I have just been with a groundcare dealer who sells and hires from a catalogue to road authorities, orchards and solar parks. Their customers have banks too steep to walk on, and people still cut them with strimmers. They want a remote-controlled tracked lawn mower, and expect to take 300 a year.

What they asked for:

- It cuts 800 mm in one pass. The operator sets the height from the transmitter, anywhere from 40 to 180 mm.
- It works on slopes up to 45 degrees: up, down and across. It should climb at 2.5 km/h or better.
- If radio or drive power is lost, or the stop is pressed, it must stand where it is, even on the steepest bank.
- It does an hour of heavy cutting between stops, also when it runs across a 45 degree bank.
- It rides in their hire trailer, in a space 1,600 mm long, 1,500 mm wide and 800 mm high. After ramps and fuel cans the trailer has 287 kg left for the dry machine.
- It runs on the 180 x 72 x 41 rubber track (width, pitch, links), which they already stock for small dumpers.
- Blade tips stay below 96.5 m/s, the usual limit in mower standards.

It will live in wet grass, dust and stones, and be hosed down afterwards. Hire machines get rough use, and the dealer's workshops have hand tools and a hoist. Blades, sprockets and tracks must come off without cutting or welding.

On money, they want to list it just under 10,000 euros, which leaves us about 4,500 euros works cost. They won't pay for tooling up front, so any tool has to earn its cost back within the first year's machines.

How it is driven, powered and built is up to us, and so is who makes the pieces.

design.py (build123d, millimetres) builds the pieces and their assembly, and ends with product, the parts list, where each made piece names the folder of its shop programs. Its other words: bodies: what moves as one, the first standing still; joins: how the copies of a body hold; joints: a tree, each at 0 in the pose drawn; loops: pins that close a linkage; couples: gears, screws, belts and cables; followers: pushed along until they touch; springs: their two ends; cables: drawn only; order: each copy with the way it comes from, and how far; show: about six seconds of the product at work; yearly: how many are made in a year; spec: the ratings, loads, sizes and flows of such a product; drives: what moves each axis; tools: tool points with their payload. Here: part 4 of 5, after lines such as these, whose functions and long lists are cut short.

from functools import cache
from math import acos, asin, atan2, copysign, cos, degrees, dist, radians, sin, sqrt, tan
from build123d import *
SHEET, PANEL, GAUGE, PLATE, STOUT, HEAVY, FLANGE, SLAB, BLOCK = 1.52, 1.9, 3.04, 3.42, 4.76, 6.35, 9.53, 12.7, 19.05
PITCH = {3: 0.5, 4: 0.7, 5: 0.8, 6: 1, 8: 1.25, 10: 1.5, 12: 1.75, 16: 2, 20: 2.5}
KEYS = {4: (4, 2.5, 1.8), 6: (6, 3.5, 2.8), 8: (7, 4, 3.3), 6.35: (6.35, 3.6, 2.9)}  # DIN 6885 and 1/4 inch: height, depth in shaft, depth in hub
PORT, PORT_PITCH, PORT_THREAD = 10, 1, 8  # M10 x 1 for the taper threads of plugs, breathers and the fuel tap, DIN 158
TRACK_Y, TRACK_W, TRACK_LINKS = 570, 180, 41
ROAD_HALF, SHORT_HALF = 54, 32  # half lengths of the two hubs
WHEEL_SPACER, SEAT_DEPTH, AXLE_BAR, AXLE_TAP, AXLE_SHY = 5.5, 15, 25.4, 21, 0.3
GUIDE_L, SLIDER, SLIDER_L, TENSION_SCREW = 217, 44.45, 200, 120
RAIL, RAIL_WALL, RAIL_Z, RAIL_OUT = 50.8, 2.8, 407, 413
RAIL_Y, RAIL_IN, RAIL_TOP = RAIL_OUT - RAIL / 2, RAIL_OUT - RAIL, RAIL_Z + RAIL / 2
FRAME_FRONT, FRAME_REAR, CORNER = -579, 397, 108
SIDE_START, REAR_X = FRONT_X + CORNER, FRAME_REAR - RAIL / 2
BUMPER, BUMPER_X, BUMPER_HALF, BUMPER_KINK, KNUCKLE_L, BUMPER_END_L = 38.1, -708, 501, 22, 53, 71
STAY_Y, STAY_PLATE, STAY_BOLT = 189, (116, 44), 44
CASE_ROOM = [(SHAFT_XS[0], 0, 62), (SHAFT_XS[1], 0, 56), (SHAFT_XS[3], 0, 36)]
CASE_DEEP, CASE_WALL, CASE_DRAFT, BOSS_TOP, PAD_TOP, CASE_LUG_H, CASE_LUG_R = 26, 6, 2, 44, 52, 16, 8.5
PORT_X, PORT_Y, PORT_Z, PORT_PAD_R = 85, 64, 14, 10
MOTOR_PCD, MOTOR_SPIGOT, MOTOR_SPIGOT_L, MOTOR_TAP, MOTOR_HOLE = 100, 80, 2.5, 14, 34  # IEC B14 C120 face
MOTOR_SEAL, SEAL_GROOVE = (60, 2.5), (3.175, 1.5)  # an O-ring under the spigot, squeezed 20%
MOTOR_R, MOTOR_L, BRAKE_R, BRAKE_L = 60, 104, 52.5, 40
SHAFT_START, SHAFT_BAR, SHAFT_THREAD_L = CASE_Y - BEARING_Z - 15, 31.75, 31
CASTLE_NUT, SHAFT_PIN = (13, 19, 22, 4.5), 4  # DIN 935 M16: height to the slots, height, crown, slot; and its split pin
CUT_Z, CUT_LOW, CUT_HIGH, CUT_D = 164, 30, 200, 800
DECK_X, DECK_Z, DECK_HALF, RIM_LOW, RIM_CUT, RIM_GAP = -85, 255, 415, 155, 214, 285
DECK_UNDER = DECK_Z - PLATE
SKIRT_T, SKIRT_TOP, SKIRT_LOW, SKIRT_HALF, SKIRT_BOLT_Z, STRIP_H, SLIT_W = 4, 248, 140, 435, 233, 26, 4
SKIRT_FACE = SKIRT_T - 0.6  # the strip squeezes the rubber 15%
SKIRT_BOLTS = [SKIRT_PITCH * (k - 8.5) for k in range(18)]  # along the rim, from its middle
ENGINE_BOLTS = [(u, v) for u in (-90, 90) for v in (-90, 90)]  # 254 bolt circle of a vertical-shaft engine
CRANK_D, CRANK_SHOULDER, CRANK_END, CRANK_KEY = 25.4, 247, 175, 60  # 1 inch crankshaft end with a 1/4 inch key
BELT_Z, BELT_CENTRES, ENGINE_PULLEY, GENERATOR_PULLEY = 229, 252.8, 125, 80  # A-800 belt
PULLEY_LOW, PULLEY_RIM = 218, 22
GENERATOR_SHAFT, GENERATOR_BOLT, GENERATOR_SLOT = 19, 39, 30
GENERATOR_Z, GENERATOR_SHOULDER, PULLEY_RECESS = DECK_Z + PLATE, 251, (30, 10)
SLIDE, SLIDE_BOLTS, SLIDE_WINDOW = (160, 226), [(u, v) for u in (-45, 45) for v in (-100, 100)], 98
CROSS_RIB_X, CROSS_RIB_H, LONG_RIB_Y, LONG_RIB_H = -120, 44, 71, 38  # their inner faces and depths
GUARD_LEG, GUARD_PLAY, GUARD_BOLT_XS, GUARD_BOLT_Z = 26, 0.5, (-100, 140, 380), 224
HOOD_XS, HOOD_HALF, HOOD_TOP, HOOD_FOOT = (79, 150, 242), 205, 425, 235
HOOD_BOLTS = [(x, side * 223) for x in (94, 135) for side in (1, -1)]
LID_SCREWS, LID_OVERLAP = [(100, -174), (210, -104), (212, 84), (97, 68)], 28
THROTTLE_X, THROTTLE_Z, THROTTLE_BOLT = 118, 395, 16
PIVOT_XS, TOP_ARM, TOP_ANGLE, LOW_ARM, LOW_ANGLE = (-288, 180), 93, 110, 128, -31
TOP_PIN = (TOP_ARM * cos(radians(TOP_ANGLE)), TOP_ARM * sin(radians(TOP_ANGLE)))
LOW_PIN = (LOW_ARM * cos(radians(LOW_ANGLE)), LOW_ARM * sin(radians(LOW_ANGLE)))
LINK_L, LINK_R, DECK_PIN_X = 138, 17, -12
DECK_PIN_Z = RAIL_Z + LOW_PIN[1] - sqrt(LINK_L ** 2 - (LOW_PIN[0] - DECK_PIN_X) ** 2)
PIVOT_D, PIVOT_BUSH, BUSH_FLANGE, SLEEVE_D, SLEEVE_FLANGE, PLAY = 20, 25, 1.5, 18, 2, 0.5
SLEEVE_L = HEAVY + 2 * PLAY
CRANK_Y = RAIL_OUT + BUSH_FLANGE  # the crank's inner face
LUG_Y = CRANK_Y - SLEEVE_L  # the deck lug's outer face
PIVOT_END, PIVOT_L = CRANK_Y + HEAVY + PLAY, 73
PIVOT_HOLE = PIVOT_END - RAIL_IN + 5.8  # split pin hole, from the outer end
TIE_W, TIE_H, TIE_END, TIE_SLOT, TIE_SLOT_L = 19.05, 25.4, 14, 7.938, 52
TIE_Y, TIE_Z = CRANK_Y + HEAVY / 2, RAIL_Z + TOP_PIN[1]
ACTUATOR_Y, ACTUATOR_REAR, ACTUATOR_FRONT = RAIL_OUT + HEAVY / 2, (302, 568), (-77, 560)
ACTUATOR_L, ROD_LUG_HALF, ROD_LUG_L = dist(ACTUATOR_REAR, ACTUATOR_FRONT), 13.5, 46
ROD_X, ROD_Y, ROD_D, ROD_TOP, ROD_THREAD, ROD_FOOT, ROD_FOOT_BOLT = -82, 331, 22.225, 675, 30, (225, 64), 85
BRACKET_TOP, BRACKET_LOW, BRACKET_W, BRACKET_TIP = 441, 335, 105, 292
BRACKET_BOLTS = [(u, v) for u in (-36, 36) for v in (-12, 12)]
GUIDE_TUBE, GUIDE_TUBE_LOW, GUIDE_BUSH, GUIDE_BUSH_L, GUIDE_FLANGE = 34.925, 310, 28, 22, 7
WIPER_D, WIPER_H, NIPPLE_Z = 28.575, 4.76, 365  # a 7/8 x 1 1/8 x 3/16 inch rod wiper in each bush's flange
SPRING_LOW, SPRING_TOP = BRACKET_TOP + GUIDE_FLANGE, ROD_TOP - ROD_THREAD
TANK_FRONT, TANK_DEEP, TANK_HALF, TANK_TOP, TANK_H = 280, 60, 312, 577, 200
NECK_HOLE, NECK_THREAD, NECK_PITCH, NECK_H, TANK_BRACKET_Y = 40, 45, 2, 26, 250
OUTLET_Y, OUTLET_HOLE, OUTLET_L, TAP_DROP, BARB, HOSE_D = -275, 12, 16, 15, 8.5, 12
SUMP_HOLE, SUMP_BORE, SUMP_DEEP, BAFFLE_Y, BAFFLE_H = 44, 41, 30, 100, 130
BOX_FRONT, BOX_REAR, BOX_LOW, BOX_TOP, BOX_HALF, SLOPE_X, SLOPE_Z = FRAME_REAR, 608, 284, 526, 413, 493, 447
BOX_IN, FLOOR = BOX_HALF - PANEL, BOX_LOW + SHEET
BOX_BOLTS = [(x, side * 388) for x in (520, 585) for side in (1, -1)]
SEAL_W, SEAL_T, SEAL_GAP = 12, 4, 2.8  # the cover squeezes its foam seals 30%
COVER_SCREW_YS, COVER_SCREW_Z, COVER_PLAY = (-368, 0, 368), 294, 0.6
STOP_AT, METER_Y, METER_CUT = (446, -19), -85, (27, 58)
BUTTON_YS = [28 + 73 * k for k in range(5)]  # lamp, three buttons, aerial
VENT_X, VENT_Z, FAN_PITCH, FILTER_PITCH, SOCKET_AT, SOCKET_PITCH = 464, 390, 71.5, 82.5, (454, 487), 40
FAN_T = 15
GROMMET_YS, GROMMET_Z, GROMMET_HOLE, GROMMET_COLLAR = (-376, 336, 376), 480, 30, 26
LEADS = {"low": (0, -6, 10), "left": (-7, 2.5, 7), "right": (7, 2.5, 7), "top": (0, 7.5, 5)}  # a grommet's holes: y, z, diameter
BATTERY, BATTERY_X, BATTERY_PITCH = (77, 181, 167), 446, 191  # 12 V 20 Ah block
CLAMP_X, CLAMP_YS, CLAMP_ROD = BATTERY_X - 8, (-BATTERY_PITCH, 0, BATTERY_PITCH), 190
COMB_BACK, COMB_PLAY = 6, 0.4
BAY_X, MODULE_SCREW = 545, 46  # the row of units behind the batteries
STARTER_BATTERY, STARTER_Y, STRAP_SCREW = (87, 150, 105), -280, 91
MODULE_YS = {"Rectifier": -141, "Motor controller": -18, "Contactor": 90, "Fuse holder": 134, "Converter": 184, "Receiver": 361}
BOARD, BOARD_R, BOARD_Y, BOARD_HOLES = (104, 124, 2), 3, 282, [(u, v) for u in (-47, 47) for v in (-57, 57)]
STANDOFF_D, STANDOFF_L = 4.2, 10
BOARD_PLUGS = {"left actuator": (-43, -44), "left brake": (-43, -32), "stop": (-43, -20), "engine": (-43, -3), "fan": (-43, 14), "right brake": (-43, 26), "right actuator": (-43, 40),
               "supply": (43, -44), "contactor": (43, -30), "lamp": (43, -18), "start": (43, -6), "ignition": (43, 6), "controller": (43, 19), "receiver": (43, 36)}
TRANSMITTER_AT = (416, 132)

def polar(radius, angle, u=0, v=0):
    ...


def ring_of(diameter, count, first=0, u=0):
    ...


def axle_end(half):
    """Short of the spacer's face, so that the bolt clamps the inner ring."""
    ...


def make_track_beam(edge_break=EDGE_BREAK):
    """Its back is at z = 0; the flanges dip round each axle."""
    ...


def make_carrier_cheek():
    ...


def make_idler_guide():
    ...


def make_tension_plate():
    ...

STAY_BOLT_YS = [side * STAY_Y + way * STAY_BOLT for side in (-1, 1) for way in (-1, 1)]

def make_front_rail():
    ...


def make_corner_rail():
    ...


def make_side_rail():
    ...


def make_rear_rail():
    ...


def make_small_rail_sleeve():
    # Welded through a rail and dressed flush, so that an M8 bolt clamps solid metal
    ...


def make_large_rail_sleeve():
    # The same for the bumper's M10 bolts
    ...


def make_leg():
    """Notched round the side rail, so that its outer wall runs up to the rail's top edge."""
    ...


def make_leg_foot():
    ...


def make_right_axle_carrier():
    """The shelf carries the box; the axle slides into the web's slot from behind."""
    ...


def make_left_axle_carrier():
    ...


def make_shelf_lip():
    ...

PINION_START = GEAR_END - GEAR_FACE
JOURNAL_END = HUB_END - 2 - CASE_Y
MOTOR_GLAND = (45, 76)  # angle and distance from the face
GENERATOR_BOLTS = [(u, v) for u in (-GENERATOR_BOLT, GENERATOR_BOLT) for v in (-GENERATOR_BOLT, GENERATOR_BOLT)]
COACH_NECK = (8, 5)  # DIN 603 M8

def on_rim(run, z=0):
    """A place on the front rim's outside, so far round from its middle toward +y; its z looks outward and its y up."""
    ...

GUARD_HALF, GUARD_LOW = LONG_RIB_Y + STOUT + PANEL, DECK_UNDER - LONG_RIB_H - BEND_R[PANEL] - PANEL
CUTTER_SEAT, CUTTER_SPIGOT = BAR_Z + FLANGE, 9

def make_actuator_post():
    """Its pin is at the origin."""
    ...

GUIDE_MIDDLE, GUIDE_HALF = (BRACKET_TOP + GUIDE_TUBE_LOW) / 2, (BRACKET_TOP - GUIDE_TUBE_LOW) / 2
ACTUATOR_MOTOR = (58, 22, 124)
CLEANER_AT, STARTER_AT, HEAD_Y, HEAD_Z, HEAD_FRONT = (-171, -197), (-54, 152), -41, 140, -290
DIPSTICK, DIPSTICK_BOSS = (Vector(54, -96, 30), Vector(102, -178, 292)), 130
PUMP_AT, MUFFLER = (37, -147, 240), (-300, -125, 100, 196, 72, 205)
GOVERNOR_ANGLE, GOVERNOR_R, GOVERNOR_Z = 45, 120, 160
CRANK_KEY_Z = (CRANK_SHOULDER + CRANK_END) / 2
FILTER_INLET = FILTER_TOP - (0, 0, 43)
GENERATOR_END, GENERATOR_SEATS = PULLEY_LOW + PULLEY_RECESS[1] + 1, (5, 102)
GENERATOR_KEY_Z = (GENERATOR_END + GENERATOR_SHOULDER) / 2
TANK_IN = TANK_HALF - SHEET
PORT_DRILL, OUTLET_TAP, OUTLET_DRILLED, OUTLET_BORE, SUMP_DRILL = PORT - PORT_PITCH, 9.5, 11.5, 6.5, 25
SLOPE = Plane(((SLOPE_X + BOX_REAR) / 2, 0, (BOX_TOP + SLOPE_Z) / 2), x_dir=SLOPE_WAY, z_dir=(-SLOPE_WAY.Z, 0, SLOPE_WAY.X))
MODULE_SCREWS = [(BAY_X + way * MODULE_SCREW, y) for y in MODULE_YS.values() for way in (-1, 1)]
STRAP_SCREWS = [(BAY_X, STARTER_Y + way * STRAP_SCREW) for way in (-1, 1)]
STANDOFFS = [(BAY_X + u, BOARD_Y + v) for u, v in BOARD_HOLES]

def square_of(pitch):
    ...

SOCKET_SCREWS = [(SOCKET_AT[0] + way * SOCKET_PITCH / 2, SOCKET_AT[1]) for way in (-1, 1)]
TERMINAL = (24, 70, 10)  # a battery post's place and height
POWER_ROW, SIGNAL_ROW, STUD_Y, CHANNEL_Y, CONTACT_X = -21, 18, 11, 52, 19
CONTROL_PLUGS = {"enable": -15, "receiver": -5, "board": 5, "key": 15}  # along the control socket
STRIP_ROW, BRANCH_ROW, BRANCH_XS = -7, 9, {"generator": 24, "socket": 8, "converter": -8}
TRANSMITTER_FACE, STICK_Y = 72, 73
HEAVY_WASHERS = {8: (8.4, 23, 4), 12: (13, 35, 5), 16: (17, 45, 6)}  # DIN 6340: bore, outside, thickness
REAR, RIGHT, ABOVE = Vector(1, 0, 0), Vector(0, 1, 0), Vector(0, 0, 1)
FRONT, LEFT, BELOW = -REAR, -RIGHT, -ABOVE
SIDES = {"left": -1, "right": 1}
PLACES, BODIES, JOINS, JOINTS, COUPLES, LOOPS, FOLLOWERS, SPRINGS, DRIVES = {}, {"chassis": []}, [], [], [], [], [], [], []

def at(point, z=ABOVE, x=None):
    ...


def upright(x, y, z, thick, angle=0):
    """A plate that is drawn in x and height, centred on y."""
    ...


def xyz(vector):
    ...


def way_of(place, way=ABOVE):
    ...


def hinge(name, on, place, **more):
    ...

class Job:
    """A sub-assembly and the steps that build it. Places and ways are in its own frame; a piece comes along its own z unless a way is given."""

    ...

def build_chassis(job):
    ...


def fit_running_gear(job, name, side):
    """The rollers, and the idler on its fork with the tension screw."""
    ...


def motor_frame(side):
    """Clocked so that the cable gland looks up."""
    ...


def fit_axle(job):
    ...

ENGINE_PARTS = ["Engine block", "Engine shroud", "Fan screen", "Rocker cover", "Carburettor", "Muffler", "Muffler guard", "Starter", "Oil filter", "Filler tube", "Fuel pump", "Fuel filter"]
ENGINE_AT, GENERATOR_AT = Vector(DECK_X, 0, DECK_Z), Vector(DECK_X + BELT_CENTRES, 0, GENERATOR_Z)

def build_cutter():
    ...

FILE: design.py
def build_deck():
    job = Job("deck", Pos(DECK_X, 0, 0), "deck")
    JOINTS.append({"name": "deck", "type": "slide", "on": "chassis", "moves": "deck", "at": [ROD_X, 0, DECK_Z], "axis": xyz(ABOVE), "range": [CUT_LOW - CUT_Z, CUT_HIGH - CUT_Z]})
    hinge("cutter", "deck", Pos(ENGINE_AT), axis=ABOVE)
    hinge("generator", "deck", Pos(GENERATOR_AT), axis=ABOVE)
    plate = job.put("Deck plate", Pos(0, 0, DECK_UNDER))
    rim = job.put("Front rim", way=BELOW, weld=plate)
    back = job.put("Rear rim", way=BELOW, weld=[plate, rim])
    rib = job.put("Cross rib", at((CROSS_RIB_X - PLATE, 0, DECK_UNDER), REAR, RIGHT), way=BELOW, travel=110, weld=[plate, rim])
    job.put("Long rib", *[upright(0, side * (LONG_RIB_Y + STOUT / 2), DECK_UNDER, STOUT) for side in (-1, 1)], way=BELOW, travel=110, weld=[plate, rib, back])
    job.put("Deck lug", *[at((x + DECK_PIN_X - DECK_X, side * LUG_Y, DECK_Z), LEFT * side, REAR * side) for x in PIVOT_XS for side in (-1, 1)], way=ABOVE, weld=plate)
    job.put("Skirt", way=FRONT)
    job.put("Skirt strip", way=FRONT)
    job.bolt("Skirt bolt M6x20", [on_rim(run, SKIRT_BOLT_Z) * Pos(0, 0, SKIRT_FACE + GAUGE) for run in SKIRT_BOLTS], "Lock nut M6", GAUGE + SKIRT_FACE + PLATE)

    on_deck, rod_x = Pos(0, 0, DECK_Z), ROD_X - DECK_X
    job.put("Rod foot", *[Pos(rod_x, side * ROD_Y, DECK_Z) for side in (-1, 1)])
    job.bolt("Black bolt M10x25", [Pos(rod_x + way * ROD_FOOT_BOLT, side * ROD_Y, DECK_Z + HEAVY) for way in (-1, 1) for side in (-1, 1)], "Lock nut M10", HEAVY + PLATE)
    job.put("Guide rod", *[Pos(rod_x, side * ROD_Y, DECK_Z + HEAVY) for side in (-1, 1)])
    job.bolt("Flange bolt M12x25", [at((rod_x, side * ROD_Y, DECK_UNDER), BELOW) for side in (-1, 1)])

    generator, foot = Job("generator unit", job.frame * Pos(BELT_CENTRES, 0, 0), "deck"), Pos(0, 0, GENERATOR_Z)
    unit = [generator.copy("Generator", foot), generator.copy("Generator rotor", foot, "generator")]
    generator.step(unit + [generator.copy("Generator bearing", foot * Pos(0, 0, z)) for z in GENERATOR_SEATS], ABOVE)
    generator.put("Generator slide", on_deck, way=BELOW)
    generator.bolt("Flange bolt M8x20", [at((x, y, DECK_Z), BELOW) for x, y in GENERATOR_BOLTS])
    generator.key(6, 20, GENERATOR_SHAFT, GENERATOR_KEY_Z, "generator")
    small, recess = generator.put("Generator pulley", Pos(0, 0, PULLEY_LOW), way=BELOW, body="generator"), at((0, 0, PULLEY_LOW + PULLEY_RECESS[1]), BELOW)
    generator.put("Heavy washer M8", recess, body="generator")
    generator.bolt("Flange bolt M8x20", [recess * Pos(0, 0, HEAVY_WASHERS[8][2])], body="generator")
    job.fit(generator, ABOVE)  # the slide is set 15 mm either way; that setting is not listed as a joint
    for u, v in SLIDE_BOLTS:
        job.bolt("Coach bolt M8x25", [at((BELT_CENTRES + u, v, DECK_UNDER), BELOW, REAR)])
        job.put("Washer M8", Pos(BELT_CENTRES + u, v, GENERATOR_Z), travel=25)
        job.put("Lock nut M8", Pos(BELT_CENTRES + u, v, GENERATOR_Z + 1.6), travel=25)

    engine = [job.copy(piece, on_deck) for piece in ENGINE_PARTS] + [job.copy("Air cleaner", on_deck * Pos(*CLEANER_AT)), job.copy("Dipstick cap", on_deck * at(DIPSTICK[1], DIPSTICK[1] - DIPSTICK[0]))]
    job.step([*engine, job.copy("Crankshaft", on_deck, "cutter")], ABOVE, 100)
    job.bolt("Flange bolt M10x25", [at((x, y, DECK_UNDER), BELOW) for x, y in ENGINE_BOLTS])
    job.put("Hose clip", on_deck * at(FILTER_INLET + BELOW, BELOW, LEFT), travel=15)
    job.key(6.35, CRANK_KEY, CRANK_D, CRANK_KEY_Z, "cutter")
    large = job.put("Engine pulley", Pos(0, 0, PULLEY_LOW), way=BELOW, travel=80, body="cutter")
    belt = job.copy("V-belt", Pos(0, 0, BELT_Z))
    # An endless belt: it goes up between the ribs in the engine pulley's groove, and is rolled on to the generator's with the slide forward
    job.steps.append({"put": [belt], "in_place": "wound"})
    job.put("Belt guard", way=BELOW, travel=90)
    job.bolt("Flange bolt M6x12", [at((x, side * GUARD_HALF, GUARD_BOLT_Z), RIGHT * side) for x in GUARD_BOLT_XS for side in (-1, 1)])
    job.fit(build_cutter(), BELOW, 80)
    job.put("Heavy washer M12", at((0, 0, CUTTER_SEAT - CUTTER_SPIGOT), BELOW), body="cutter")
    job.put("Crankshaft bolt", at((0, 0, CUTTER_SEAT - CUTTER_SPIGOT - HEAVY_WASHERS[12][2]), BELOW), body="cutter")

    hood = Job("generator hood", body="deck")
    cover = hood.put("Generator hood", on_deck)
    hood.put("Clinch nut", *[at((x, y, HOOD_TOP - PANEL), BELOW) for x, y in LID_SCREWS], travel=10, press=cover)
    hood.put("Hood lid", Pos(0, 0, HOOD_TOP))
    hood.bolt("Pan screw M5x8", [Pos(x, y, HOOD_TOP + SHEET) for x, y in LID_SCREWS])
    hood.put("Throttle lever", Pos(THROTTLE_X, HOOD_HALF, THROTTLE_Z), way=RIGHT)
    hood.bolt("Flange bolt M6x16", [at((THROTTLE_X + way * THROTTLE_BOLT, HOOD_HALF - PANEL, THROTTLE_Z), LEFT) for way in (-1, 1)])
    job.fit(hood, ABOVE, 200)
    job.bolt("Flange bolt M6x16", [Pos(x - DECK_X, y, DECK_Z + PANEL) for x, y in HOOD_BOLTS], "Lock nut M6", PANEL + PLATE)

    COUPLES.append({"follows": "generator", "drive": "cutter", "between": [small, large], "belt": belt})
    # The engine's own torque. At full throttle its governor holds 2,200 rpm: 92 m/s at the blade tips, and 3,440 rpm at the generator.
    DRIVES.append({"joint": "cutter", "by": [engine[0], "Crankshaft-1"], "rated": 30, "peak": 36, "speed": 13200})
    return job


def fit_rod_guide(job, name, side):
    guide = Job(f"{name} rod guide", Pos(ROD_X, side * ROD_Y, 0) * Rot(Z=90 - 90 * side))
    bracket = guide.put("Guide bracket")
    tube = guide.put("Guide tube", Pos(0, 0, GUIDE_MIDDLE), travel=140, weld=bracket)
    for end, out in ((BRACKET_TOP, ABOVE), (GUIDE_TUBE_LOW, BELOW)):
        bush = guide.put("Guide bush", at((0, 0, end), -out), way=out, press=tube)
        guide.put("Rod wiper", at(ABOVE * end + out * (GUIDE_FLANGE - WIPER_H), out), travel=10, press=bush)
    guide.put("Grease nipple", at((GUIDE_TUBE / 2, 0, NIPPLE_Z), REAR), travel=10)
    job.fit(guide, LEFT * side)
    for u, v in BRACKET_BOLTS:
        job.bolt("Black bolt M8x65", [at((ROD_X + u, side * RAIL_OUT, RAIL_Z + v), RIGHT * side)])
        job.put("Lock nut M8", at((ROD_X + u, side * (RAIL_IN - PLATE), RAIL_Z + v), LEFT * side), way=[LEFT * side * 12, REAR * 2 * u])


def fit_crank(job, name, side, x):
    """A bell crank on its pin, and the drop link that hangs the deck from it."""
    crank, link, out = f"{name} crank", f"{name} link", RIGHT * side
    low, lug = Vector(x + LOW_PIN[0], 0, RAIL_Z + LOW_PIN[1]), Vector(x + DECK_PIN_X, 0, DECK_PIN_Z)
    pair = Job(crank, body=crank)
    plate = pair.put("Bell crank", upright(x, side * TIE_Y, RAIL_Z, HEAVY))
    pair.put("Pivot bush", at((x, side * CRANK_Y, RAIL_Z), out), way=-out, press=plate)
    middle = side * (LUG_Y + SLEEVE_L / 2)
    pair.put("Drop link", upright(low.X, middle, low.Z, HEAVY, degrees(atan2(lug.Z - low.Z, lug.X - low.X))), way=-out, body=link)
    pair.put("Pivot sleeve", at(low + out * LUG_Y, out), way=-out)
    pair.bolt("Pivot bolt M12x35", [at(low + out * (CRANK_Y + HEAVY), out)], "Lock nut M12", HEAVY + SLEEVE_L + SLEEVE_FLANGE)
    job.fit(pair, [out * 40, ABOVE * 200])

    end = at((x, side * PIVOT_END, RAIL_Z), out, ABOVE)
    pin = Job(f"{name} pivot", end)
    pin.put("Pivot pin")
    pin.put("Large washer M10")
    pin.bolt("Pivot bolt M10x20", [Pos(0, 0, 2.5)])
    job.fit(pin, out, PIVOT_L + 5)
    job.put("Washer M20", at((x, side * RAIL_IN, RAIL_Z), -out), travel=20)
    job.split_pin(5, end * Pos(0, 0, -PIVOT_HOLE))
    job.put("Pivot sleeve", at(lug + out * CRANK_Y, -out), way=out, travel=15, body="deck")
    job.bolt("Pivot bolt M12x35", [at(lug + out * (CRANK_Y + SLEEVE_FLANGE), out)], "Lock nut M12", SLEEVE_FLANGE + SLEEVE_L + HEAVY, "deck")
    hinge(crank, "chassis", end)
    hinge(link, crank, Pos(low + RIGHT * middle))
    LOOPS.append({"between": [link, "deck"], "at": xyz(lug + RIGHT * middle), "axis": xyz(RIGHT)})
    return crank, Vector(x + TOP_PIN[0], side * TIE_Y, TIE_Z)


def actuator_frame(side):
    """The right actuator is the left one turned over."""
    return at((ACTUATOR_REAR[0], side * ACTUATOR_Y, ACTUATOR_REAR[1]), LEFT * side, (ACTUATOR_FRONT[0] - ACTUATOR_REAR[0], 0, ACTUATOR_FRONT[1] - ACTUATOR_REAR[1])) * Rot(X=-90)


def fit_lift(job, name, side):
    top = Pos(ROD_X, side * ROD_Y, SPRING_TOP)
    spring = job.put("Deck spring", Pos(ROD_X, side * ROD_Y, SPRING_LOW), travel=240)
    job.put("Washer M20", top, body="deck")
    job.put("Lock nut M20", top * Pos(0, 0, 3), body="deck")
    SPRINGS.append({"copy": spring, "from": ["chassis", [ROD_X, side * ROD_Y, SPRING_LOW]], "to": ["deck", xyz(top.position)]})

    (front, front_pin), (rear, rear_pin) = (fit_crank(job, f"{name} {end}", side, x) for end, x in zip(("front", "rear"), PIVOT_XS))
    tie, case, ram = f"{name} tie bar", f"{name} actuator case", f"{name} actuator"
    bar = Job(tie, body=tie)
    tube = bar.put("Tie bar", Pos(front_pin + FRONT * TIE_END))
    base = bar.put("Lug base", Pos(ACTUATOR_FRONT[0], side * ACTUATOR_Y, TIE_Z + TIE_H / 2), weld=tube)
    bar.put("Rod lug", *[upright(ACTUATOR_FRONT[0], side * ACTUATOR_Y + way * (ROD_LUG_HALF + PLATE / 2), TIE_Z + TIE_H / 2, PLATE) for way in (-1, 1)], way=ABOVE, weld=base)
    job.fit(bar, ABOVE)
    for pin in (front_pin, rear_pin):
        job.clevis_pin(30, pin, side, TIE_W, tie)
    hinge(tie, rear, Pos(rear_pin))
    LOOPS.append({"between": [tie, front], "at": xyz(front_pin), "axis": xyz(RIGHT)})

    place = actuator_frame(side)
    unit = [job.copy(f"Actuator {piece}", place, ram if piece == "rod" else case) for piece in ("gearbox", "rod", "eye", "tube", "wiper")]
    job.step(unit, ABOVE, 100)
    eye = (place * Pos(ACTUATOR_L, 0, 0)).position
    job.clevis_pin(35, place.position, side, 26, case, "Black clevis pin")
    job.clevis_pin(40, eye, side, 2 * (ROD_LUG_HALF + PLATE), tie, "Black clevis pin")
    hinge(case, "chassis", place)
    JOINTS.append({"name": ram, "type": "slide", "on": case, "moves": ram, "at": xyz(eye), "axis": xyz(way_of(place, REAR))})
    LOOPS.append({"between": [ram, tie], "at": xyz(eye), "axis": xyz(RIGHT)})
    DRIVES.append({"joint": ram, "by": unit[:2], "rated": 4000, "peak": 4000, "speed": 5, "brake": True})


FUEL_TAP = at((TANK_FRONT + TANK_DEEP / 2, OUTLET_Y, TANK_TOP - TANK_H - OUTLET_L), BELOW, FRONT)


def fit_tank(job):
    tank = Job("tank", Pos(TANK_FRONT, 0, TANK_TOP - TANK_H))
    back = tank.put("Tank back")
    outlet = tank.put("Fuel outlet", at((TANK_DEEP / 2, OUTLET_Y, 0), BELOW), weld=back)
    tank.put("Fuel sump", Pos(TANK_DEEP / 2, 0, 0), way=BELOW, weld=back)
    tank.put("Pickup pipe", Pos(TANK_DEEP / 2, 0, 0), weld=outlet)
    tank.put("Tank baffle", *[upright(0, side * BAFFLE_Y, 0, SHEET) for side in (-1, 1)], way=ABOVE, travel=TANK_H, weld=back)
    front = tank.put("Tank front", way=FRONT, weld=back)
    for side in SIDES.values():
        tank.put("Tank end", upright(0, side * (TANK_IN + SHEET / 2), 0, SHEET), way=RIGHT * side, weld=[front, back])
    tank.put("Filler neck", Pos(TANK_DEEP / 2, 0, TANK_H), weld=front)
    tank.put("Tank bracket", *[Pos(TANK_DEEP, side * TANK_BRACKET_Y, RAIL_TOP - TANK_TOP + TANK_H) for side in (-1, 1)], way=REAR, weld=back)
    tank.put("Fuel cap", Pos(TANK_DEEP / 2, 0, TANK_H))
    tank.put("Fuel tap", tank.frame.inverse() * FUEL_TAP, travel=15)
    job.fit(tank, ABOVE, 260)
    job.bolt("Black bolt M8x70", [Pos(REAR_X, side * TANK_BRACKET_Y, RAIL_TOP + STOUT) for side in (-1, 1)], "Lock nut M8", STOUT + RAIL)
    job.put("Hose clip", FUEL_TAP * at((15, 0, TAP_DROP), REAR, ABOVE), travel=25)


BATTERY_YS = [BATTERY_PITCH * (k - 1.5) for k in range(4)]
STOP = Pos(*STOP_AT, BOX_TOP)

def build_box():
    job, under = Job("electrical box"), lambda points: [at((x, y, BOX_LOW), BELOW) for x, y in points]
    tray = job.put("Box tray")
    for piece, side in (("Fan end", 1), ("Filter end", -1)):
        end, inside = job.put(piece, upright(0, side * (BOX_IN + PANEL / 2), 0, PANEL), way=RIGHT * side, weld=tray), Pos(0, side * (BOX_IN - SEAL_W / 2), 0)
        ledge = job.put("Seal ledge", inside, way=ABOVE, travel=260, weld=end)
        job.put("Cover seal", inside, way=REAR + ABOVE, glue=ledge)
    for piece, x, y, wide in (("Long comb", BATTERY_X, 0, BATTERY[0]), ("Short comb", BAY_X, STARTER_Y, STARTER_BATTERY[0])):
        job.put(piece, *[Pos(x, y, FLOOR) * Rot(Z=turn) * Pos(-wide / 2 - COMB_PLAY, 0) for turn in (0, 180)], way=[ABOVE * 20 + REAR * 15, ABOVE * 260] if y == 0 else [ABOVE * 260], weld=tray)
    job.put("Clinch nut", *[at((BOX_REAR - 2 * SHEET, y, COVER_SCREW_Z), FRONT) for y in COVER_SCREW_YS], travel=10, press=tray)
    job.put("Standoff", *[Pos(x, y, BOX_LOW) for x, y in STANDOFFS], way=BELOW, travel=15, press=tray)
    for y in GROMMET_YS:
        place = at((BOX_FRONT, y, GROMMET_Z), FRONT, LEFT)
        grommet, tie = job.put("Grommet", place, travel=15, snap=tray), job.copy("Cable tie", place * Pos(0, 0, -10.5))
        job.steps.append({"put": [tie], "in_place": "tied"})
        JOINS.append([tie, grommet, "tie"])

    job.put("Relay board", Pos(BAY_X, BOARD_Y, BOX_LOW + STANDOFF_L), travel=260)
    job.bolt("Pan screw M3x6", [Pos(x, y, BOX_LOW + STANDOFF_L + BOARD[2]) for x, y in STANDOFFS])
    for piece, y in MODULE_YS.items():
        job.put(piece, Pos(BAY_X, y, FLOOR), travel=260)
    job.bolt("Pan screw M5x12", under(MODULE_SCREWS), "Lock nut M5", SHEET + 3)
    job.put("Starter battery", Pos(BAY_X, STARTER_Y, FLOOR), travel=260)
    job.put("Battery strap", Pos(BAY_X, STARTER_Y, FLOOR), travel=260)
    job.bolt("Pan screw M5x12", under(STRAP_SCREWS), "Lock nut M5", 2 * SHEET)

    left, right = at((VENT_X, -BOX_HALF, VENT_Z), LEFT, REAR), at((VENT_X, BOX_IN, VENT_Z), LEFT, REAR)
    job.step([job.copy("Fan frame", right), job.copy("Fan rotor", right)], LEFT)
    job.bolt("Pan screw M4x25", [at((x, BOX_HALF, z), RIGHT) for x, z in square_of(FAN_PITCH)], "Lock nut M4", PANEL + FAN_T)
    job.put("Air filter", left)
    job.put("Charging socket", at((SOCKET_AT[0], -BOX_HALF, SOCKET_AT[1]), LEFT, REAR))
    job.bolt("Pan screw M4x12", [at((x, -BOX_HALF - 3, z), LEFT) for x, z in square_of(FILTER_PITCH) + SOCKET_SCREWS], "Lock nut M4", 3 + PANEL)

    lid = FLOOR + BATTERY[2]
    job.put("Drive battery", *[Pos(BATTERY_X, y, FLOOR) for y in BATTERY_YS], way=[ABOVE * 6, REAR * 7, ABOVE * 260])
    job.put("Battery clamp", Pos(CLAMP_X, 0, lid), travel=90)
    job.put("Clamp rod", *[Pos(CLAMP_X, y, lid + STOUT + 9) for y in CLAMP_YS], travel=200)
    job.put("Lock nut M6", *under([(CLAMP_X, y) for y in CLAMP_YS]), travel=20)
    job.put("Lock nut M6", *[Pos(CLAMP_X, y, lid + STOUT) for y in CLAMP_YS], travel=20)
    return job


def build_cover():
    job, behind = Job("box cover"), Pos(0, 0, -SHEET) * Rot(X=180)
    cover, panel = job.put("Box cover"), lambda y: SLOPE.location * Pos(0, y)
    job.put("Stop shroud", STOP)
    job.step([job.copy("Stop body", STOP), job.copy("Stop head", STOP)], ABOVE, 100)
    job.put("Panel nut M22", STOP * behind)
    job.put("Signal lamp", panel(BUTTON_YS[0]))
    job.put("Panel nut M22", panel(BUTTON_YS[0]) * behind)
    job.put("Power button", panel(BUTTON_YS[1]))
    job.put("Push button", *[panel(y) for y in BUTTON_YS[2:4]])
    job.put("Panel nut M19", *[panel(y) * behind for y in BUTTON_YS[1:4]])
    job.put("Aerial", panel(BUTTON_YS[4]))
    job.put("Panel nut M22", panel(BUTTON_YS[4]) * behind)
    job.put("Battery meter", panel(METER_Y), snap=cover)
    return job, cover


def fit_box(job):
    job.fit(build_box(), ABOVE, 260)
    job.bolt("Flange bolt M8x20", [Pos(x, y, FLOOR) for x, y in BOX_BOLTS], "Lock nut M8", SHEET + STOUT)
    lid, cover = build_cover()
    job.fit(lid, ABOVE, 260)
    job.bolt("Pan screw M5x8", [at((BOX_REAR, y, COVER_SCREW_Z), REAR) for y in COVER_SCREW_YS])
    radio = Pos(*TRANSMITTER_AT, BOX_TOP)
    face, sticks = radio * Pos(0, 0, TRANSMITTER_FACE), [Pos(4, way * STICK_Y) for way in (-1, 1)]
    unit = [job.copy("Transmitter", radio), job.copy("Transmitter stop", face * Pos(-36, 0))]
    job.step(unit + [job.copy(f"Transmitter {piece}", face * stick) for piece in ("stick", "bezel") for stick in sticks], ABOVE)
    JOINS.append([unit[0], cover, "rests"])


def fit_bumper(job):
    bumper = Job("bumper")
    bar = bumper.put("Bumper bar", at((BUMPER_X, BUMPER_HALF, RAIL_Z), x=LEFT))
    for side in SIDES.values():
        place, last = at((BUMPER_X, side * BUMPER_HALF, RAIL_Z), BELOW * side, RIGHT * side), bar
        for piece in ("Bumper knuckle", "Bumper knuckle", "Bumper end"):
            place *= Rot(Z=BUMPER_KINK)
            last = bumper.put(piece, place, way=ABOVE, weld=last)
            place *= Pos(KNUCKLE_L, 0, 0)
        stay = bumper.put("Bumper stay", Pos(BUMPER_X + BUMPER / 2, side * STAY_Y, RAIL_Z), weld=bar)
        bumper.put("Stay plate", at((FRAME_FRONT - STOUT, side * STAY_Y, RAIL_Z), REAR, RIGHT), weld=stay)
    job.fit(bumper, FRONT)
    job.bolt("Flange bolt M10x70", [at((FRAME_FRONT + RAIL, y, RAIL_Z), REAR) for y in STAY_BOLT_YS], "Black lock nut M10", RAIL + STOUT)


def fit_track(job, name, side, sprocket, wheels):
    track = job.copy("Track", Pos(0, side * TRACK_Y, 0))
    job.steps.append({"put": [track], "in_place": "wound"})
    for wheel in wheels:
        rim = next(copy for piece in ("Idler disc", "Wheel dish") for copy in BODIES[wheel.name] if copy.startswith(piece))
        COUPLES.append({"follows": wheel.name, "drive": f"{name} sprocket", "between": [rim, sprocket], "belt": track})


def build_machine():
    job = Job("mower")
    build_chassis(job)
    wheels = {name: fit_running_gear(job, name, side) for name, side in SIDES.items()}
    sprockets = fit_axle(job)
    fit_bumper(job)
    for name, side in SIDES.items():
        fit_rod_guide(job, name, side)
    job.fit(build_deck(), BELOW, 640)
    fit_tank(job)
    for name, side in SIDES.items():
        fit_lift(job, name, side)
    fit_box(job)
    for name, side in SIDES.items():
        fit_track(job, name, side, sprockets[name], wheels[name])
    return job


# Every screw in a tapped hole is set with medium thread locker, which is not listed as a join
MACHINE = build_machine()


# ---------------------------------------------------------------- parts list

STEEL, STRONG_STEEL, C45, GEAR_STEEL, WEAR_STEEL, DEEP_DRAWING = "mild steel S235", "structural steel S355", "steel C45", "case-hardening steel 16MnCr5", "wear steel 450 HB", "steel DC01"
BLACK, ZINC, YELLOW_ZINC, BLACKENED, BRIGHT = "#0e100f paint", "zinc steel", "brass", "blackened steel", "steel"
BLACK_PLASTIC, GREY_PLASTIC, ALUMINIUM = "#141414 plastic", "#38383b plastic", "aluminium"

MADE = {
    (STEEL, BLACK): ["Front rail", "Corner rail", "Side rail", "Rear rail", "Leg", "Leg foot", "Track beam", "Carrier cheek", "Idler guide", "Tension plate", "Left axle carrier", "Right axle carrier",
                     "Shelf lip", "Actuator post", "Fork back", "Fork cheek", "Idler slider", "Slider cap", "Middle tube", "Middle flange", "Axle tube", "Axle flange", "Mount plate", "Bearing housing",
                     "Bumper knuckle", "Bumper end", "Bumper stay", "Stay plate", "Guide bracket", "Guide tube", "Deck plate", "Front rim", "Rear rim", "Deck lug", "Skirt strip",
                     "Rod foot", "Belt guard", "Generator hood", "Bell crank", "Drop link", "Lug base", "Rod lug", "Filler neck", "Fuel outlet", "Tank bracket", "Battery clamp", "Long comb", "Short comb",
                     "Cross rib", "Long rib", "Generator slide", "Fuel sump", "Sprocket guard"],
    (STEEL, BRIGHT): ["Pickup pipe"],
    (STRONG_STEEL, BLACK): ["Small rail sleeve", "Large rail sleeve", "Bumper bar", "Tie bar"],
    (DEEP_DRAWING, BLACK): ["Tank back", "Tank front", "Tank end", "Box tray", "Fan end", "Filter end", "Box cover", "Battery strap", "Seal ledge", "Hood lid"],
    (DEEP_DRAWING, BRIGHT): ["Tank baffle"],
    (STEEL, ZINC): ["Road hub", "Short hub", "Idler disc", "Wheel spacer"],
    (DEEP_DRAWING, ZINC): ["Wheel dish"],
    (C45, ZINC): ["Road axle", "Short axle", "Guide rod", "Pivot pin", "Pivot sleeve", "Cutter hub", "Engine pulley", "Generator pulley"],
    (C45, BLACK): ["Sprocket hub"],
    ("alloy steel 42CrMo4", BRIGHT): ["Half shaft"],
    ("alloy steel 42CrMo4", ZINC): ["Blade sleeve"],
    (GEAR_STEEL, BRIGHT): ["Final wheel", "Slow wheel", "Fast wheel", "Motor pinion", "Slow layshaft", "Fast layshaft"],
    (WEAR_STEEL, BLACK): ["Sprocket", "Blade bar", "Blade"],
    ("aluminium A356", BLACK): ["Outer gear case", "Inner gear case"],
    ("phosphor bronze", "bronze"): ["Pivot bush", "Guide bush"],
    ("spring steel", ZINC): ["Deck spring"],
    ("rubber", "#3a383a rubber"): ["Skirt"],
    ("FR4", "green plastic"): ["Relay board"],
}
PIECES = {name: {"folder": name.lower().replace(" ", "_"), "material": material, "finish": finish} for (material, finish), names in MADE.items() for name in names}


def thread(male, size, start, end, pitch=None):
    return {"male": male, "d": size, "pitch": pitch or PITCH[size], "from": xyz(start), "to": xyz(end)}


def tapped_holes(size, points, start, end):
    return [thread(False, size, (x, y, start), (x, y, end)) for x, y in points]


def buy(what, material, parts, **more):
    """One bought unit: its parts with their finish and grams."""
    PIECES.update({name: {"bought": what, "material": material, "finish": finish, "grams": grams, **more} for name, (finish, grams) in parts.items()})


def buy_steel(name, what, finish=ZINC, **more):
    PIECES[name] = {"bought": what, "material": "steel", "finish": finish, **more}


for name in PLACES:
    kind, _, code = name.rpartition(" ")
    if kind.endswith(" bolt") and kind not in ("Hexagon bolt", "Coach bolt"):
        size, length = map(int, code[1:].split("x"))
        finish, coat = {"Flange": (ZINC, "zinc plated"), "Black": (BLACKENED, "blackened")}.get(kind.split()[0], (YELLOW_ZINC, "yellow zinc plated"))
        buy_steel(name, f"hex flange bolt M{size} x {length}, class 8.8, {coat}, DIN 6921", finish, threads=[thread(True, size, (0, 0, 0), (0, 0, -length))])
    elif kind.lower().endswith("clevis pin"):
        buy_steel(name, f"clevis pin ISO2341 B {code.replace('x', ' x ')}, 3.2 mm cross hole", BLACKENED if kind.startswith("Black") else ZINC)
    elif kind == "Key":
        width, length = code.split("x")
        buy_steel(name, f"parallel key DIN6885 A {width} x {KEYS[float(width)][0]} x {length}, steel C45", BRIGHT)
    elif kind == "Large washer":
        buy_steel(name, f"large washer ISO7093 {code}")
    elif kind == "Heavy washer":
        buy_steel(name, f"hardened heavy washer DIN 6340 {code}", BLACKENED)
    elif kind.endswith("er ring"):
        buy_steel(name, f"sealed ball bearing {code}-2RS", BRIGHT)
    elif standard := {"Hexagon bolt": "ISO4017", "Cap screw": "ISO4762", "Countersunk screw": "ISO10642", "Pan screw": "ISO7045", "Nut": "ISO4032", "Lock nut": "ISO10511", "Black lock nut": "ISO10511", "Washer": "ISO7089"}.get(kind):
        PIECES[name] = {"bought": f"{standard} {code}", "finish": BLACKENED if kind.startswith("Black") else ZINC}

PIECES.update({"Tension screw": {"bought": f"ISO4017 M16x{TENSION_SCREW}", "finish": ZINC}, "Dowel": {"bought": "ISO2338 6x16"}, "Clinch nut": {"bought": "CLINCH M5"},
               "Standoff": {"bought": f"STANDOFF M3x{STANDOFF_L}"}, "Clamp rod": {"bought": f"ROD M6x{CLAMP_ROD}", "finish": ZINC}, "Motor seal": {"bought": "ORING {}x{}".format(*MOTOR_SEAL)}})
buy_steel("Crankshaft bolt", "hex flange bolt 7/16-20 UNF x 35, grade 8", threads=[thread(True, 11.11, (0, 0, 0), (0, 0, -35), 1.27)])
buy_steel("Output spacer", "supporting ring DIN 988 SS 25 x 35 x 2", BRIGHT)
buy_steel("Layshaft spacer", "supporting ring DIN 988 SS 17 x 24 x 2", BRIGHT)
buy_steel("Oil plug", "screw plug DIN908 M12x1.5, steel, hexagon socket 6", threads=[thread(True, 12, (0, 0, 0), (0, 0, -12), 1.5)])
buy_steel("Drain plug", "hexagon head taper plug DIN 909 M10 x 1", threads=[thread(True, PORT, (0, 0, 0), (0, 0, -PORT_THREAD), PORT_PITCH)])
buy_steel("Breather", "gearbox breather with splash cap, taper thread M10 x 1", threads=[thread(True, PORT, (0, 0, 0), (0, 0, -PORT_THREAD), PORT_PITCH)])
buy_steel("Grease nipple", "grease nipple DIN 71412 A, taper thread M6 x 1", threads=[thread(True, 6, (0, 0, 0), (0, 0, -5))])
buy_steel("Coach bolt M8x25", "coach bolt M8 x 25, class 8.8, zinc plated, DIN 603", threads=[thread(True, 8, (0, 0, -COACH_NECK[1]), (0, 0, -25))])
buy_steel("Castle nut", "castle nut M16, class 8, yellow zinc plated, DIN 935", YELLOW_ZINC, threads=[thread(False, 16, (0, 0, 0), (0, 0, CASTLE_NUT[0]))])
buy_steel("Flange nut", "all-metal locking flange nut M12, class 10, zinc plated, DIN 6927", threads=[thread(False, 12, (0, 0, 0), (0, 0, 13.8))])
buy("flat sealing ring DIN 7603 12 x 16 x 1.5, copper, for M12", "copper", {"Plug seal": ("copper", 1.12)})
buy("spring band clip for a 12 mm fuel hose", "spring steel", {"Hose clip": (ZINC, 2.5)}, flexible=True)
buy("nylon cable tie, 4.8 wide", "PA6", {"Cable tie": (BLACK_PLASTIC, 0.8)}, flexible=True)
buy("bore circlip DIN 472 52 x 2, groove 55 x 2.15", "spring steel", {"Circlip": (BLACKENED, 8.8)})
buy("cotter pin 3.2 x 20, DIN 94, zinc plated, legs opened", "mild steel", {"Split pin 3.2": (ZINC, 1.4)}, set=True)
buy("cotter pin 4 x 32, DIN 94, zinc plated, legs opened", "mild steel", {"Split pin 4": (ZINC, 3.4)}, set=True)
buy("cotter pin 5 x 32, DIN 94, zinc plated, legs opened", "mild steel", {"Split pin 5": (ZINC, 5.5)}, set=True)
buy("rotary shaft seal 25 x 40 x 7, type AS, nbr", "rubber NBR", {"Shaft seal": ("black rubber", 10)})
buy("metal-cased rod wiper 7/8 x 1 1/8 x 3/16 inch, nbr", "rubber NBR", {"Rod wiper": ("black rubber", 3)})
buy("self-adhesive closed-cell EPDM foam tape 12 x 4", "foam", {"Cover seal": ("black rubber", 3)})
buy("right-angle fuel tap, taper thread M10 x 1, with strainer and a barb for 7 mm hose", "brass", {"Fuel tap": ("brass", 60)}, threads=[thread(True, PORT, (0, 0, 0), (0, 0, -PORT_THREAD), PORT_PITCH)])
buy("endless rubber track 180 x 72 x 41 with steel cords and cross bars", "rubber", {"Track": ("#2b2b2d rubber", 19000)}, flexible=True)
buy("V-belt A, 13 x 8, inside length 800", "rubber", {"V-belt": ("black rubber", 90)}, flexible=True)
buy("brushless travel motor 48 V 1200 W 3600 rpm, with shaft seal, Hall sensors and 24 V 5 N m spring brake", "steel", {"Travel motor": (ALUMINIUM, 3600), "Travel rotor": (BRIGHT, 1500), "Travel brake": (BLACK, 1800)})
buy("permanent magnet generator for 48 V batteries, three phase, 1.5 kW at 3600 rpm with 60 V behind the rectifier", "steel", {"Generator": (ALUMINIUM, 4400), "Generator rotor": (BRIGHT, 2400), "Generator bearing": (BRIGHT, 130)})
buy("vertical-shaft OHV petrol engine 608 cc, 11.5 kW, electric start, with muffler, the governor's top speed set and sealed at 2200 rpm", "aluminium", {
    "Engine block": (ALUMINIUM, 14500), "Crankshaft": (BRIGHT, 11500), "Engine shroud": (GREY_PLASTIC, 1500), "Fan screen": (BLACK_PLASTIC, 150), "Rocker cover": (ALUMINIUM, 300),
    "Air cleaner": (GREY_PLASTIC, 700), "Carburettor": (ALUMINIUM, 600), "Muffler": (BLACK, 2400), "Muffler guard": (BLACK, 370), "Starter": ("#6f6c78 paint", 2300),
    "Oil filter": (BLACK, 300), "Filler tube": (BLACK_PLASTIC, 100), "Dipstick cap": ("#f2b63c plastic", 60), "Fuel pump": (BLACK_PLASTIC, 150), "Fuel filter": (GREY_PLASTIC, 20)})
buy("engine throttle lever with friction disc and cable", "PA6", {"Throttle lever": ("#8b8d93 plastic", 180)})
buy("electric linear actuator 24 V, 4000 N, 5 mm/s, self-locking, with end switches, stroke 100, 292 to 392 between its pins", "aluminium", {
    "Actuator gearbox": (BLACK_PLASTIC, 1400), "Actuator rod": (ALUMINIUM, 350), "Actuator eye": (ALUMINIUM, 70), "Actuator tube": (ALUMINIUM, 220), "Actuator wiper": (BLACK_PLASTIC, 5)})
buy("vented fuel cap M45 x 2 with roll-over valve", "PA6", {"Fuel cap": ("#1e78b4 plastic", 45)}, threads=[thread(False, NECK_THREAD, (0, 0, 12), (0, 0, NECK_H), NECK_PITCH)])
buy("sealed lead-acid battery 12 V 20 Ah", "ABS", {"Drive battery": (BLACK_PLASTIC, 6000)})
buy("sealed lead-acid starter battery 12 V 9 Ah, 180 A", "ABS", {"Starter battery": (BLACK_PLASTIC, 2700)})
buy("three-phase rectifier-regulator 30 A, set to 54.4 V, the float voltage of a 48 V lead-acid battery", "aluminium", {"Rectifier": (ALUMINIUM, 450)})
buy("two-channel brushless motor controller 48 V (36 to 72), 2 x 50 A, with pulse, key and enable inputs, precharge, and ready and brake outputs", "aluminium", {"Motor controller": (ALUMINIUM, 1200)})
buy("DC contactor 100 A, coil 24 V", "PA6", {"Contactor": (BLACK_PLASTIC, 300)})
buy("fuse block 80 V with a 100 A strip fuse, and blade fuses of 40, 10 and 10 A behind it", "PA6", {"Fuse holder": (BLACK_PLASTIC, 110)})
buy("DC converter 48 V to 24 V 15 A, fused", "aluminium", {"Converter": (ALUMINIUM, 300)})
buy("radio receiver 2.4 GHz, 8 channels, 5 V, with fail-safe and aerial socket", "ABS", {"Receiver": (BLACK_PLASTIC, 40)})
buy("ball-bearing box fan 80 x 80 x 15, 24 V 2.4 W", "PBT-GF30", {"Fan frame": (BLACK_PLASTIC, 38), "Fan rotor": (BLACK_PLASTIC, 22)})
buy("fan filter cover 92 x 92 with foam mat", "ABS", {"Air filter": (BLACK_PLASTIC, 30)})
buy("charging socket 48 V 10 A with flap", "PA6", {"Charging socket": (BLACK_PLASTIC, 25)})
buy("emergency stop 22 mm, 2 NC, 10 A, twist to release", "PA6", {"Stop body": (BLACK_PLASTIC, 45), "Stop head": ("#d0201c plastic", 15)})
buy("protective shroud for a 22 mm emergency stop", "PA6", {"Stop shroud": ("#f2b01e plastic", 30)})
buy("signal lamp 22 mm, LED, 24 V", "PC", {"Signal lamp": ("#f2641e plastic", 20)}, threads=[thread(True, 22, (0, 0, 0), (0, 0, -27), 1.5)])
for name, action in (("Power button", "latching"), ("Push button", "momentary")):
    buy(f"stainless vandal-proof button 19 mm, {action}, 48 V 10 A, with leads", "stainless steel 304", {name: ("stainless steel", 25)}, threads=[thread(True, 19, (0, 0, 0), (0, 0, -16), 1)])
buy("panel nut M22 x 1.5", "PA6", {"Panel nut M22": (BLACK_PLASTIC, 2)}, threads=[thread(False, 22, (0, 0, 0), (0, 0, 4), 1.5)])
buy("panel nut M19 x 1", "brass", {"Panel nut M19": ("nickel", 7)}, threads=[thread(False, 19, (0, 0, 0), (0, 0, 4), 1)])
buy("sealed button aerial 2.4 GHz for a 22 mm panel hole, with coaxial lead", "ABS", {"Aerial": (BLACK_PLASTIC, 12)}, threads=[thread(True, 22, (0, 0, 0), (0, 0, -12), 1.5)])
buy("snap-in battery meter 48 V with LCD", "ABS", {"Battery meter": ("#1c2428 plastic", 20)})
buy("push-in rubber grommet, slit for four cables, with tie collar, for a 30 mm hole in 1.5 mm sheet", "rubber", {"Grommet": ("black rubber", 7)}, flexible=True)
buy("two-stick radio transmitter 2.4 GHz with guard handles and its own battery", "ABS", {
    "Transmitter": (BLACK_PLASTIC, 1000), "Transmitter stop": ("#d0201c plastic", 10), "Transmitter stick": (ALUMINIUM, 5), "Transmitter bezel": (ALUMINIUM, 3)})

THREADS = {
    "Road axle": [thread(False, 12, (0, 0, way * axle_end(ROAD_HALF)), (0, 0, way * (axle_end(ROAD_HALF) - AXLE_TAP))) for way in (1, -1)],
    "Short axle": [thread(False, 12, (0, 0, way * axle_end(SHORT_HALF)), (0, 0, way * (axle_end(SHORT_HALF) - AXLE_TAP))) for way in (1, -1)],
    "Half shaft": [thread(True, 16, (0, 0, JOURNAL_END + 4), (0, 0, JOURNAL_END + SHAFT_THREAD_L))],
    "Tension plate": tapped_holes(16, [(0, 0)], BLOCK, 0),
    "Inner gear case": [thread(False, PORT, (PORT_X, way * PORT_Y, PORT_Z), (PORT_X, way * CASE_ROOM[1][2], PORT_Z), PORT_PITCH) for way in (1, -1)],
    "Guide tube": [thread(False, 6, *[(across / 2, 0, NIPPLE_Z - GUIDE_MIDDLE) for across in (GUIDE_TUBE, GUIDE_BUSH)])],
    "Fuel outlet": [thread(False, PORT, (0, 0, OUTLET_L), (0, 0, OUTLET_L - OUTLET_TAP), PORT_PITCH)],
    "Filler neck": [thread(True, NECK_THREAD, (0, 0, 10), (0, 0, NECK_H), NECK_PITCH)],
    "Travel motor": tapped_holes(6, ring_of(MOTOR_PCD, 4), 0, MOTOR_TAP),
    "Travel rotor": tapped_holes(5, [(0, 0)], PINION_START + 0.5 - PAD_TOP, PINION_START + 13.5 - PAD_TOP),
    "Engine block": tapped_holes(10, ENGINE_BOLTS, 0, 26),
    "Crankshaft": [thread(False, 11.11, (0, 0, CRANK_END - DECK_Z), (0, 0, CRANK_END + 32 - DECK_Z), 1.27)],
    "Generator": tapped_holes(8, GENERATOR_BOLTS, 0, 20),
    "Generator rotor": tapped_holes(8, [(0, 0)], GENERATOR_END - GENERATOR_Z, GENERATOR_END + 20 - GENERATOR_Z),
    "Throttle lever": [thread(False, 6, (way * THROTTLE_BOLT, 0, 0), (way * THROTTLE_BOLT, 20, 0)) for way in (1, -1)],
    "Stop body": [thread(True, 22, (0, 0, 2), (0, 0, -15), 1.5)],
}
for name, threads in THREADS.items():
    PIECES[name]["threads"] = threads


# ---------------------------------------------------------------- cables and hoses

CABLES, ORANGE, RED, DARK = [], "#e8541e rubber", "#b81c18 rubber", "black rubber"


def run(body, diameter, *corners):
    """Points and directions along straight runs with rounded corners."""
    points = [Vector(corner) for corner in corners]
    ways = [(b - a).normalized() for a, b in zip(points, points[1:])]
    marks = [(points[0], ways[0])]
    for corner, before, after in zip(points[1:], ways, ways[1:]):
        reach = (3.6 * diameter + 3) * tan(radians(before.get_angle(after) / 2))
        marks += [(corner - before * reach, before), (corner + after * reach, after)]
    return [[body, xyz(point), xyz(way)] for point, way in [*marks, (points[-1], ways[-1])]]


def cable(diameter, finish, *corners, on="chassis", then=None):
    """then: the body and corners beyond a free loop."""
    CABLES.append({"d": diameter, "finish": finish, "through": run(on, diameter, *corners) + (run(then[0], diameter, *then[1:]) if then else [])})


def rise(point, z):
    return [Vector(point), Vector(point[0], point[1], z)]


def hop(diameter, finish, start, end, z):
    cable(diameter, finish, *rise(start, z), *rise(end, z)[::-1])


def on_unit(piece, x, y, z):
    return (BAY_X + x, MODULE_YS[piece] + y, FLOOR + z)


def plug(name):
    return (BAY_X + BOARD_PLUGS[name][0], BOARD_Y + BOARD_PLUGS[name][1], BOX_LOW + STANDOFF_L + BOARD[2])


def behind_panel(y, depth):
    return [(SLOPE.location * Pos(0, y, -depth - more)).position for more in (28, 0)]


def through_wall(y, hole, inside, outside):
    return [(x, y + LEADS[hole][0], GROMMET_Z + LEADS[hole][1]) for x in (inside, outside)]


def control(name):
    return on_unit("Motor controller", SIGNAL_ROW, CONTROL_PLUGS[name], 68)


def branch(name):
    return on_unit("Fuse holder", BRANCH_XS[name], BRANCH_ROW, 30)


POST_X, POST_Z = BATTERY_X + TERMINAL[0], FLOOR + BATTERY[2] + TERMINAL[2] / 2
END_POST, DECK_GROMMET = BATTERY_YS[-1] + TERMINAL[1], GROMMET_YS[1]
FUSED, MINUS = on_unit("Fuse holder", 25, STRIP_ROW, 34), on_unit("Motor controller", POWER_ROW, -STUD_Y, 72)

# 48 V
for y in BATTERY_YS[:-1]:
    cable(7, DARK, (POST_X, y + TERMINAL[1] + 7, POST_Z), (POST_X, y + BATTERY_PITCH - TERMINAL[1] - 7, POST_Z))
cable(7, RED, (POST_X + 7, END_POST, POST_Z), (520, END_POST, POST_Z), (520, 300, 405), *rise(on_unit("Fuse holder", -25, STRIP_ROW, 34), 405)[::-1])
cable(7, DARK, (POST_X + 7, -END_POST, POST_Z), (512, -END_POST, POST_Z), (512, -290, 415), (545, -110, 400), *rise(MINUS, 400)[::-1])
hop(7, RED, FUSED, on_unit("Contactor", -CONTACT_X, 0, 76), 393)
hop(7, RED, on_unit("Contactor", CONTACT_X, 0, 76), on_unit("Motor controller", POWER_ROW, STUD_Y, 72), 403)
cable(4, RED, *rise(on_unit("Rectifier", 32, 20, 45), 375), (590, -60, 375), (584, branch("generator")[1], 375), (584, branch("generator")[1], 340), branch("generator"))
cable(4, DARK, *rise(on_unit("Rectifier", 32, 8, 45), 385), (540, MINUS[1], 385), Vector(MINUS) + (5, 0, -1))
PLUS_PIN, MINUS_PIN = ([(SOCKET_AT[0] + u, y, SOCKET_AT[1]) for y in (22 - BOX_HALF, -368 - u)] for u in (4, -4))
cable(3.5, RED, *PLUS_PIN, (505, -350, 490), (585, -310, 440), (598, -200, 390), (598, 152, 390), (branch("socket")[0], 152, 372), *rise(branch("socket"), 342)[::-1])
cable(3.5, DARK, *MINUS_PIN, (500, -340, 490), (560, -300, 454), *rise(on_unit("Rectifier", 32, -8, 45), 427)[::-1])
cable(3.5, RED, *rise(branch("converter"), 360), (540, 158, 420), *behind_panel(BUTTON_YS[1] + 3, 30))
cable(3.5, RED, *rise(on_unit("Converter", 32, -22, 36), 412), *behind_panel(BUTTON_YS[1] - 3, 30))
cable(3.5, DARK, *rise(on_unit("Converter", 32, -12, 36), 372), (504, 171, 372), (504, MINUS[1], 380), Vector(MINUS) + (-5, 0, -1))
cable(4, DARK, *rise(on_unit("Converter", 35, -28, 36), 342), (600, 138, 352), (600, -100, 352), (585, -110, 410), (540, -100, 430), *behind_panel(METER_Y, 13))

# 24 V and signals
hop(6, DARK, on_unit("Converter", 32, 0, 36), plug("supply"), 352)
hop(4, DARK, plug("contactor"), on_unit("Contactor", 24, 15, 62), 425)
cable(6, DARK, *rise(plug("stop"), 442), (470, 234, 470), (470, STOP_AT[1] + 40, 485), (STOP_AT[0] + 6, STOP_AT[1] + 9, 485))
cable(4, DARK, *rise(plug("fan"), 340), (516, 312, 345), (516, 345, 365), (497, 362, 365), (497, BOX_IN - FAN_T, 365))
cable(4, DARK, *rise(plug("lamp"), 385), (560, 215, 400), (570, 70, 448), (545, BUTTON_YS[0], 405), *behind_panel(BUTTON_YS[0], 42))
cable(4, DARK, *rise(plug("start"), 395), (530, BUTTON_YS[2], 415), *behind_panel(BUTTON_YS[2], 30))
cable(4, DARK, *rise(plug("ignition"), 410), (540, BUTTON_YS[3], 418), *behind_panel(BUTTON_YS[3], 30))
hop(4, DARK, plug("receiver"), on_unit("Receiver", 18, 0, 18), 330)
hop(4, DARK, on_unit("Receiver", 4, 0, 18), control("receiver"), 454)
cable(3, DARK, *rise(on_unit("Receiver", -14, 0, 18), 360), (540, BUTTON_YS[4] + 14, 420), *behind_panel(BUTTON_YS[4], 16))
cable(4, DARK, *rise(plug("controller"), 434), (588, 20, 434), (577, -2, 410), *rise(control("board"), 385)[::-1])
cable(3.5, RED, *rise(control("key"), 380), (549, 58, 426), (519, 80, 426), *behind_panel(BUTTON_YS[1] - 6.5, 30))
cable(4, DARK, *rise(control("enable"), 425), (500, STOP_AT[1], 485), (STOP_AT[0] + 10.5, STOP_AT[1], 485))

for name, side in SIDES.items():
    y, gland = side * GROMMET_YS[2], (motor_frame(side) * Pos(*polar(MOTOR_R + 10, MOTOR_GLAND[0]), MOTOR_GLAND[1])).position
    cable(10, ORANGE, *rise(on_unit("Motor controller", POWER_ROW, side * CHANNEL_Y, 72), 418 if side > 0 else 436), (493, side * 150, 440), (493, side * 300, 474), *through_wall(y, "low", 470, 350),
          (318, side * 345, 440), (318, gland.Y, 296), gland)
    inboard = "left" if side > 0 else "right"
    cable(7, DARK, *rise(on_unit("Motor controller", SIGNAL_ROW, side * CHANNEL_Y, 68), 445), (497, side * 130, 492), (488, side * 300, 492), *through_wall(y, inboard, 440, 343),
          (311, side * 333, 440), (318, gland.Y - side * 9, 296), gland - RIGHT * side * 9)
    brake = (motor_frame(side) * Pos(*polar(BRAKE_R, MOTOR_GLAND[0]), MOTOR_L + BRAKE_L / 2)).position
    cable(5, DARK, *rise(plug(f"{name} brake"), 511), (452, side * 345, 508), *through_wall(y, "top", 425, 336), (304, side * 350, 440), (304, side * 356, 350), (322, brake.Y, 290), brake)
    lead = [(actuator_frame(side) * Pos(ACTUATOR_MOTOR[0] - reach, -56, ACTUATOR_MOTOR[1])).position for reach in (36, 30)]
    cable(7, DARK, *rise(plug(f"{name} actuator"), 502), (460, side * 360, 511), *through_wall(y, name, 425, 348), (335, side * 380, 515), then=(f"{name} actuator case", *lead))

# To the deck
SOLENOID = ENGINE_AT + (STARTER_AT[0] + 42 + 17, STARTER_AT[1] + 10, 130)
STARTER_POSTS = [(BAY_X + TERMINAL[0], STARTER_Y + way * (TERMINAL[1] - 10), FLOOR + STARTER_BATTERY[2] + TERMINAL[2]) for way in (1, -1)]
cable(10, DARK, *rise(on_unit("Rectifier", -34, 0, 45), 468), (425, -80, 476), (420, 60, 474), (452, 270, 474), *through_wall(DECK_GROMMET, "low", 447, 258), (258, 310, 345), (246, 268, 345),
      then=("deck", GENERATOR_AT + (0, 100, 112), GENERATOR_AT + (0, 80, 112)))
cable(7, DARK, *rise(STARTER_POSTS[0], 440), (425, -100, 496), (425, 200, 496), (436, 290, 490), *through_wall(DECK_GROMMET, "left", 437, 240), (236, 322, 335), (200, 318, 335),
      then=("deck", (20, 290, 350), (-25, 250, 365), SOLENOID + REAR * 45, SOLENOID))

cable(7, DARK, *rise(STARTER_POSTS[1], 440), (418, -130, 508), (418, 220, 508), (462, 300, 488), *through_wall(DECK_GROMMET, "right", 462, 232), (228, 338, 330), (192, 334, 330),
      then=("deck", (30, 302, 325), (-20, 240, 310), ENGINE_AT + (60, 140, 45), ENGINE_AT + (*polar(122, 66.8), 45)))
cable(5, DARK, *rise(plug("engine"), 499), (470, 310, 503), *through_wall(DECK_GROMMET, "top", 440, 222), (218, 328, 350), (185, 324, 350),
      then=("deck", (25, 296, 368), (-20, 256, 385), SOLENOID + (45, 0, 20), SOLENOID + ABOVE * 20))

OUTLET, PUMP = (FUEL_TAP * Pos(12, 0, TAP_DROP)).position, ENGINE_AT + PUMP_AT + LEFT * 14
cable(HOSE_D, DARK, OUTLET, OUTLET + FRONT * 30, then=("deck", (60, -250, 330), (10, -215, 335), ENGINE_AT + FILTER_INLET + BELOW * 60, ENGINE_AT + FILTER_INLET))
cable(8, DARK, PUMP + (-40, 0, -18), PUMP + (-76, 0, -18), PUMP + (-76, 0, -105), ENGINE_AT + (-238, PUMP.Y, 135), on="deck")
cable(5, DARK, (THROTTLE_X - 26, HOOD_HALF + 11, THROTTLE_Z), (45, HOOD_HALF + 11, THROTTLE_Z), *[ENGINE_AT + (*polar(GOVERNOR_R + out, GOVERNOR_ANGLE), GOVERNOR_Z) for out in (40, 6)], on="deck")

if __name__ == "__main__":
    assembly = Compound(children=[
        *[place * make_front_rail() for place in PLACES["Front rail"]],  # Front rail
        *[place * make_large_rail_sleeve() for place in PLACES["Large rail sleeve"]],  # Large rail sleeve
        *[place * make_corner_rail() for place in PLACES["Corner rail"]],  # Corner rail
        *[place * make_side_rail() for place in PLACES["Side rail"]],  # Side rail
        *[place * make_small_rail_sleeve() for place in PLACES["Small rail sleeve"]],  # Small rail sleeve
        *[place * make_rear_rail() for place in PLACES["Rear rail"]],  # Rear rail
        *[place * make_leg() for place in PLACES["Leg"]],  # Leg
        *[place * make_leg_foot() for place in PLACES["Leg foot"]],  # Leg foot
        *[place * make_track_beam() for place in PLACES["Track beam"]],  # Track beam
        *[place * make_carrier_cheek() for place in PLACES["Carrier cheek"]],  # Carrier cheek
        *[place * make_idler_guide() for place in PLACES["Idler guide"]],  # Idler guide
        *[place * make_tension_plate() for place in PLACES["Tension plate"]],  # Tension plate
        *[place * make_left_axle_carrier() for place in PLACES["Left axle carrier"]],  # Left axle carrier
        *[place * make_shelf_lip() for place in PLACES["Shelf lip"]],  # Shelf lip
        *[place * make_actuator_post() for place in PLACES["Actuator post"]],  # Actuator post
        *[place * make_right_axle_carrier() for place in PLACES["Right axle carrier"]],  # Right axle carrier
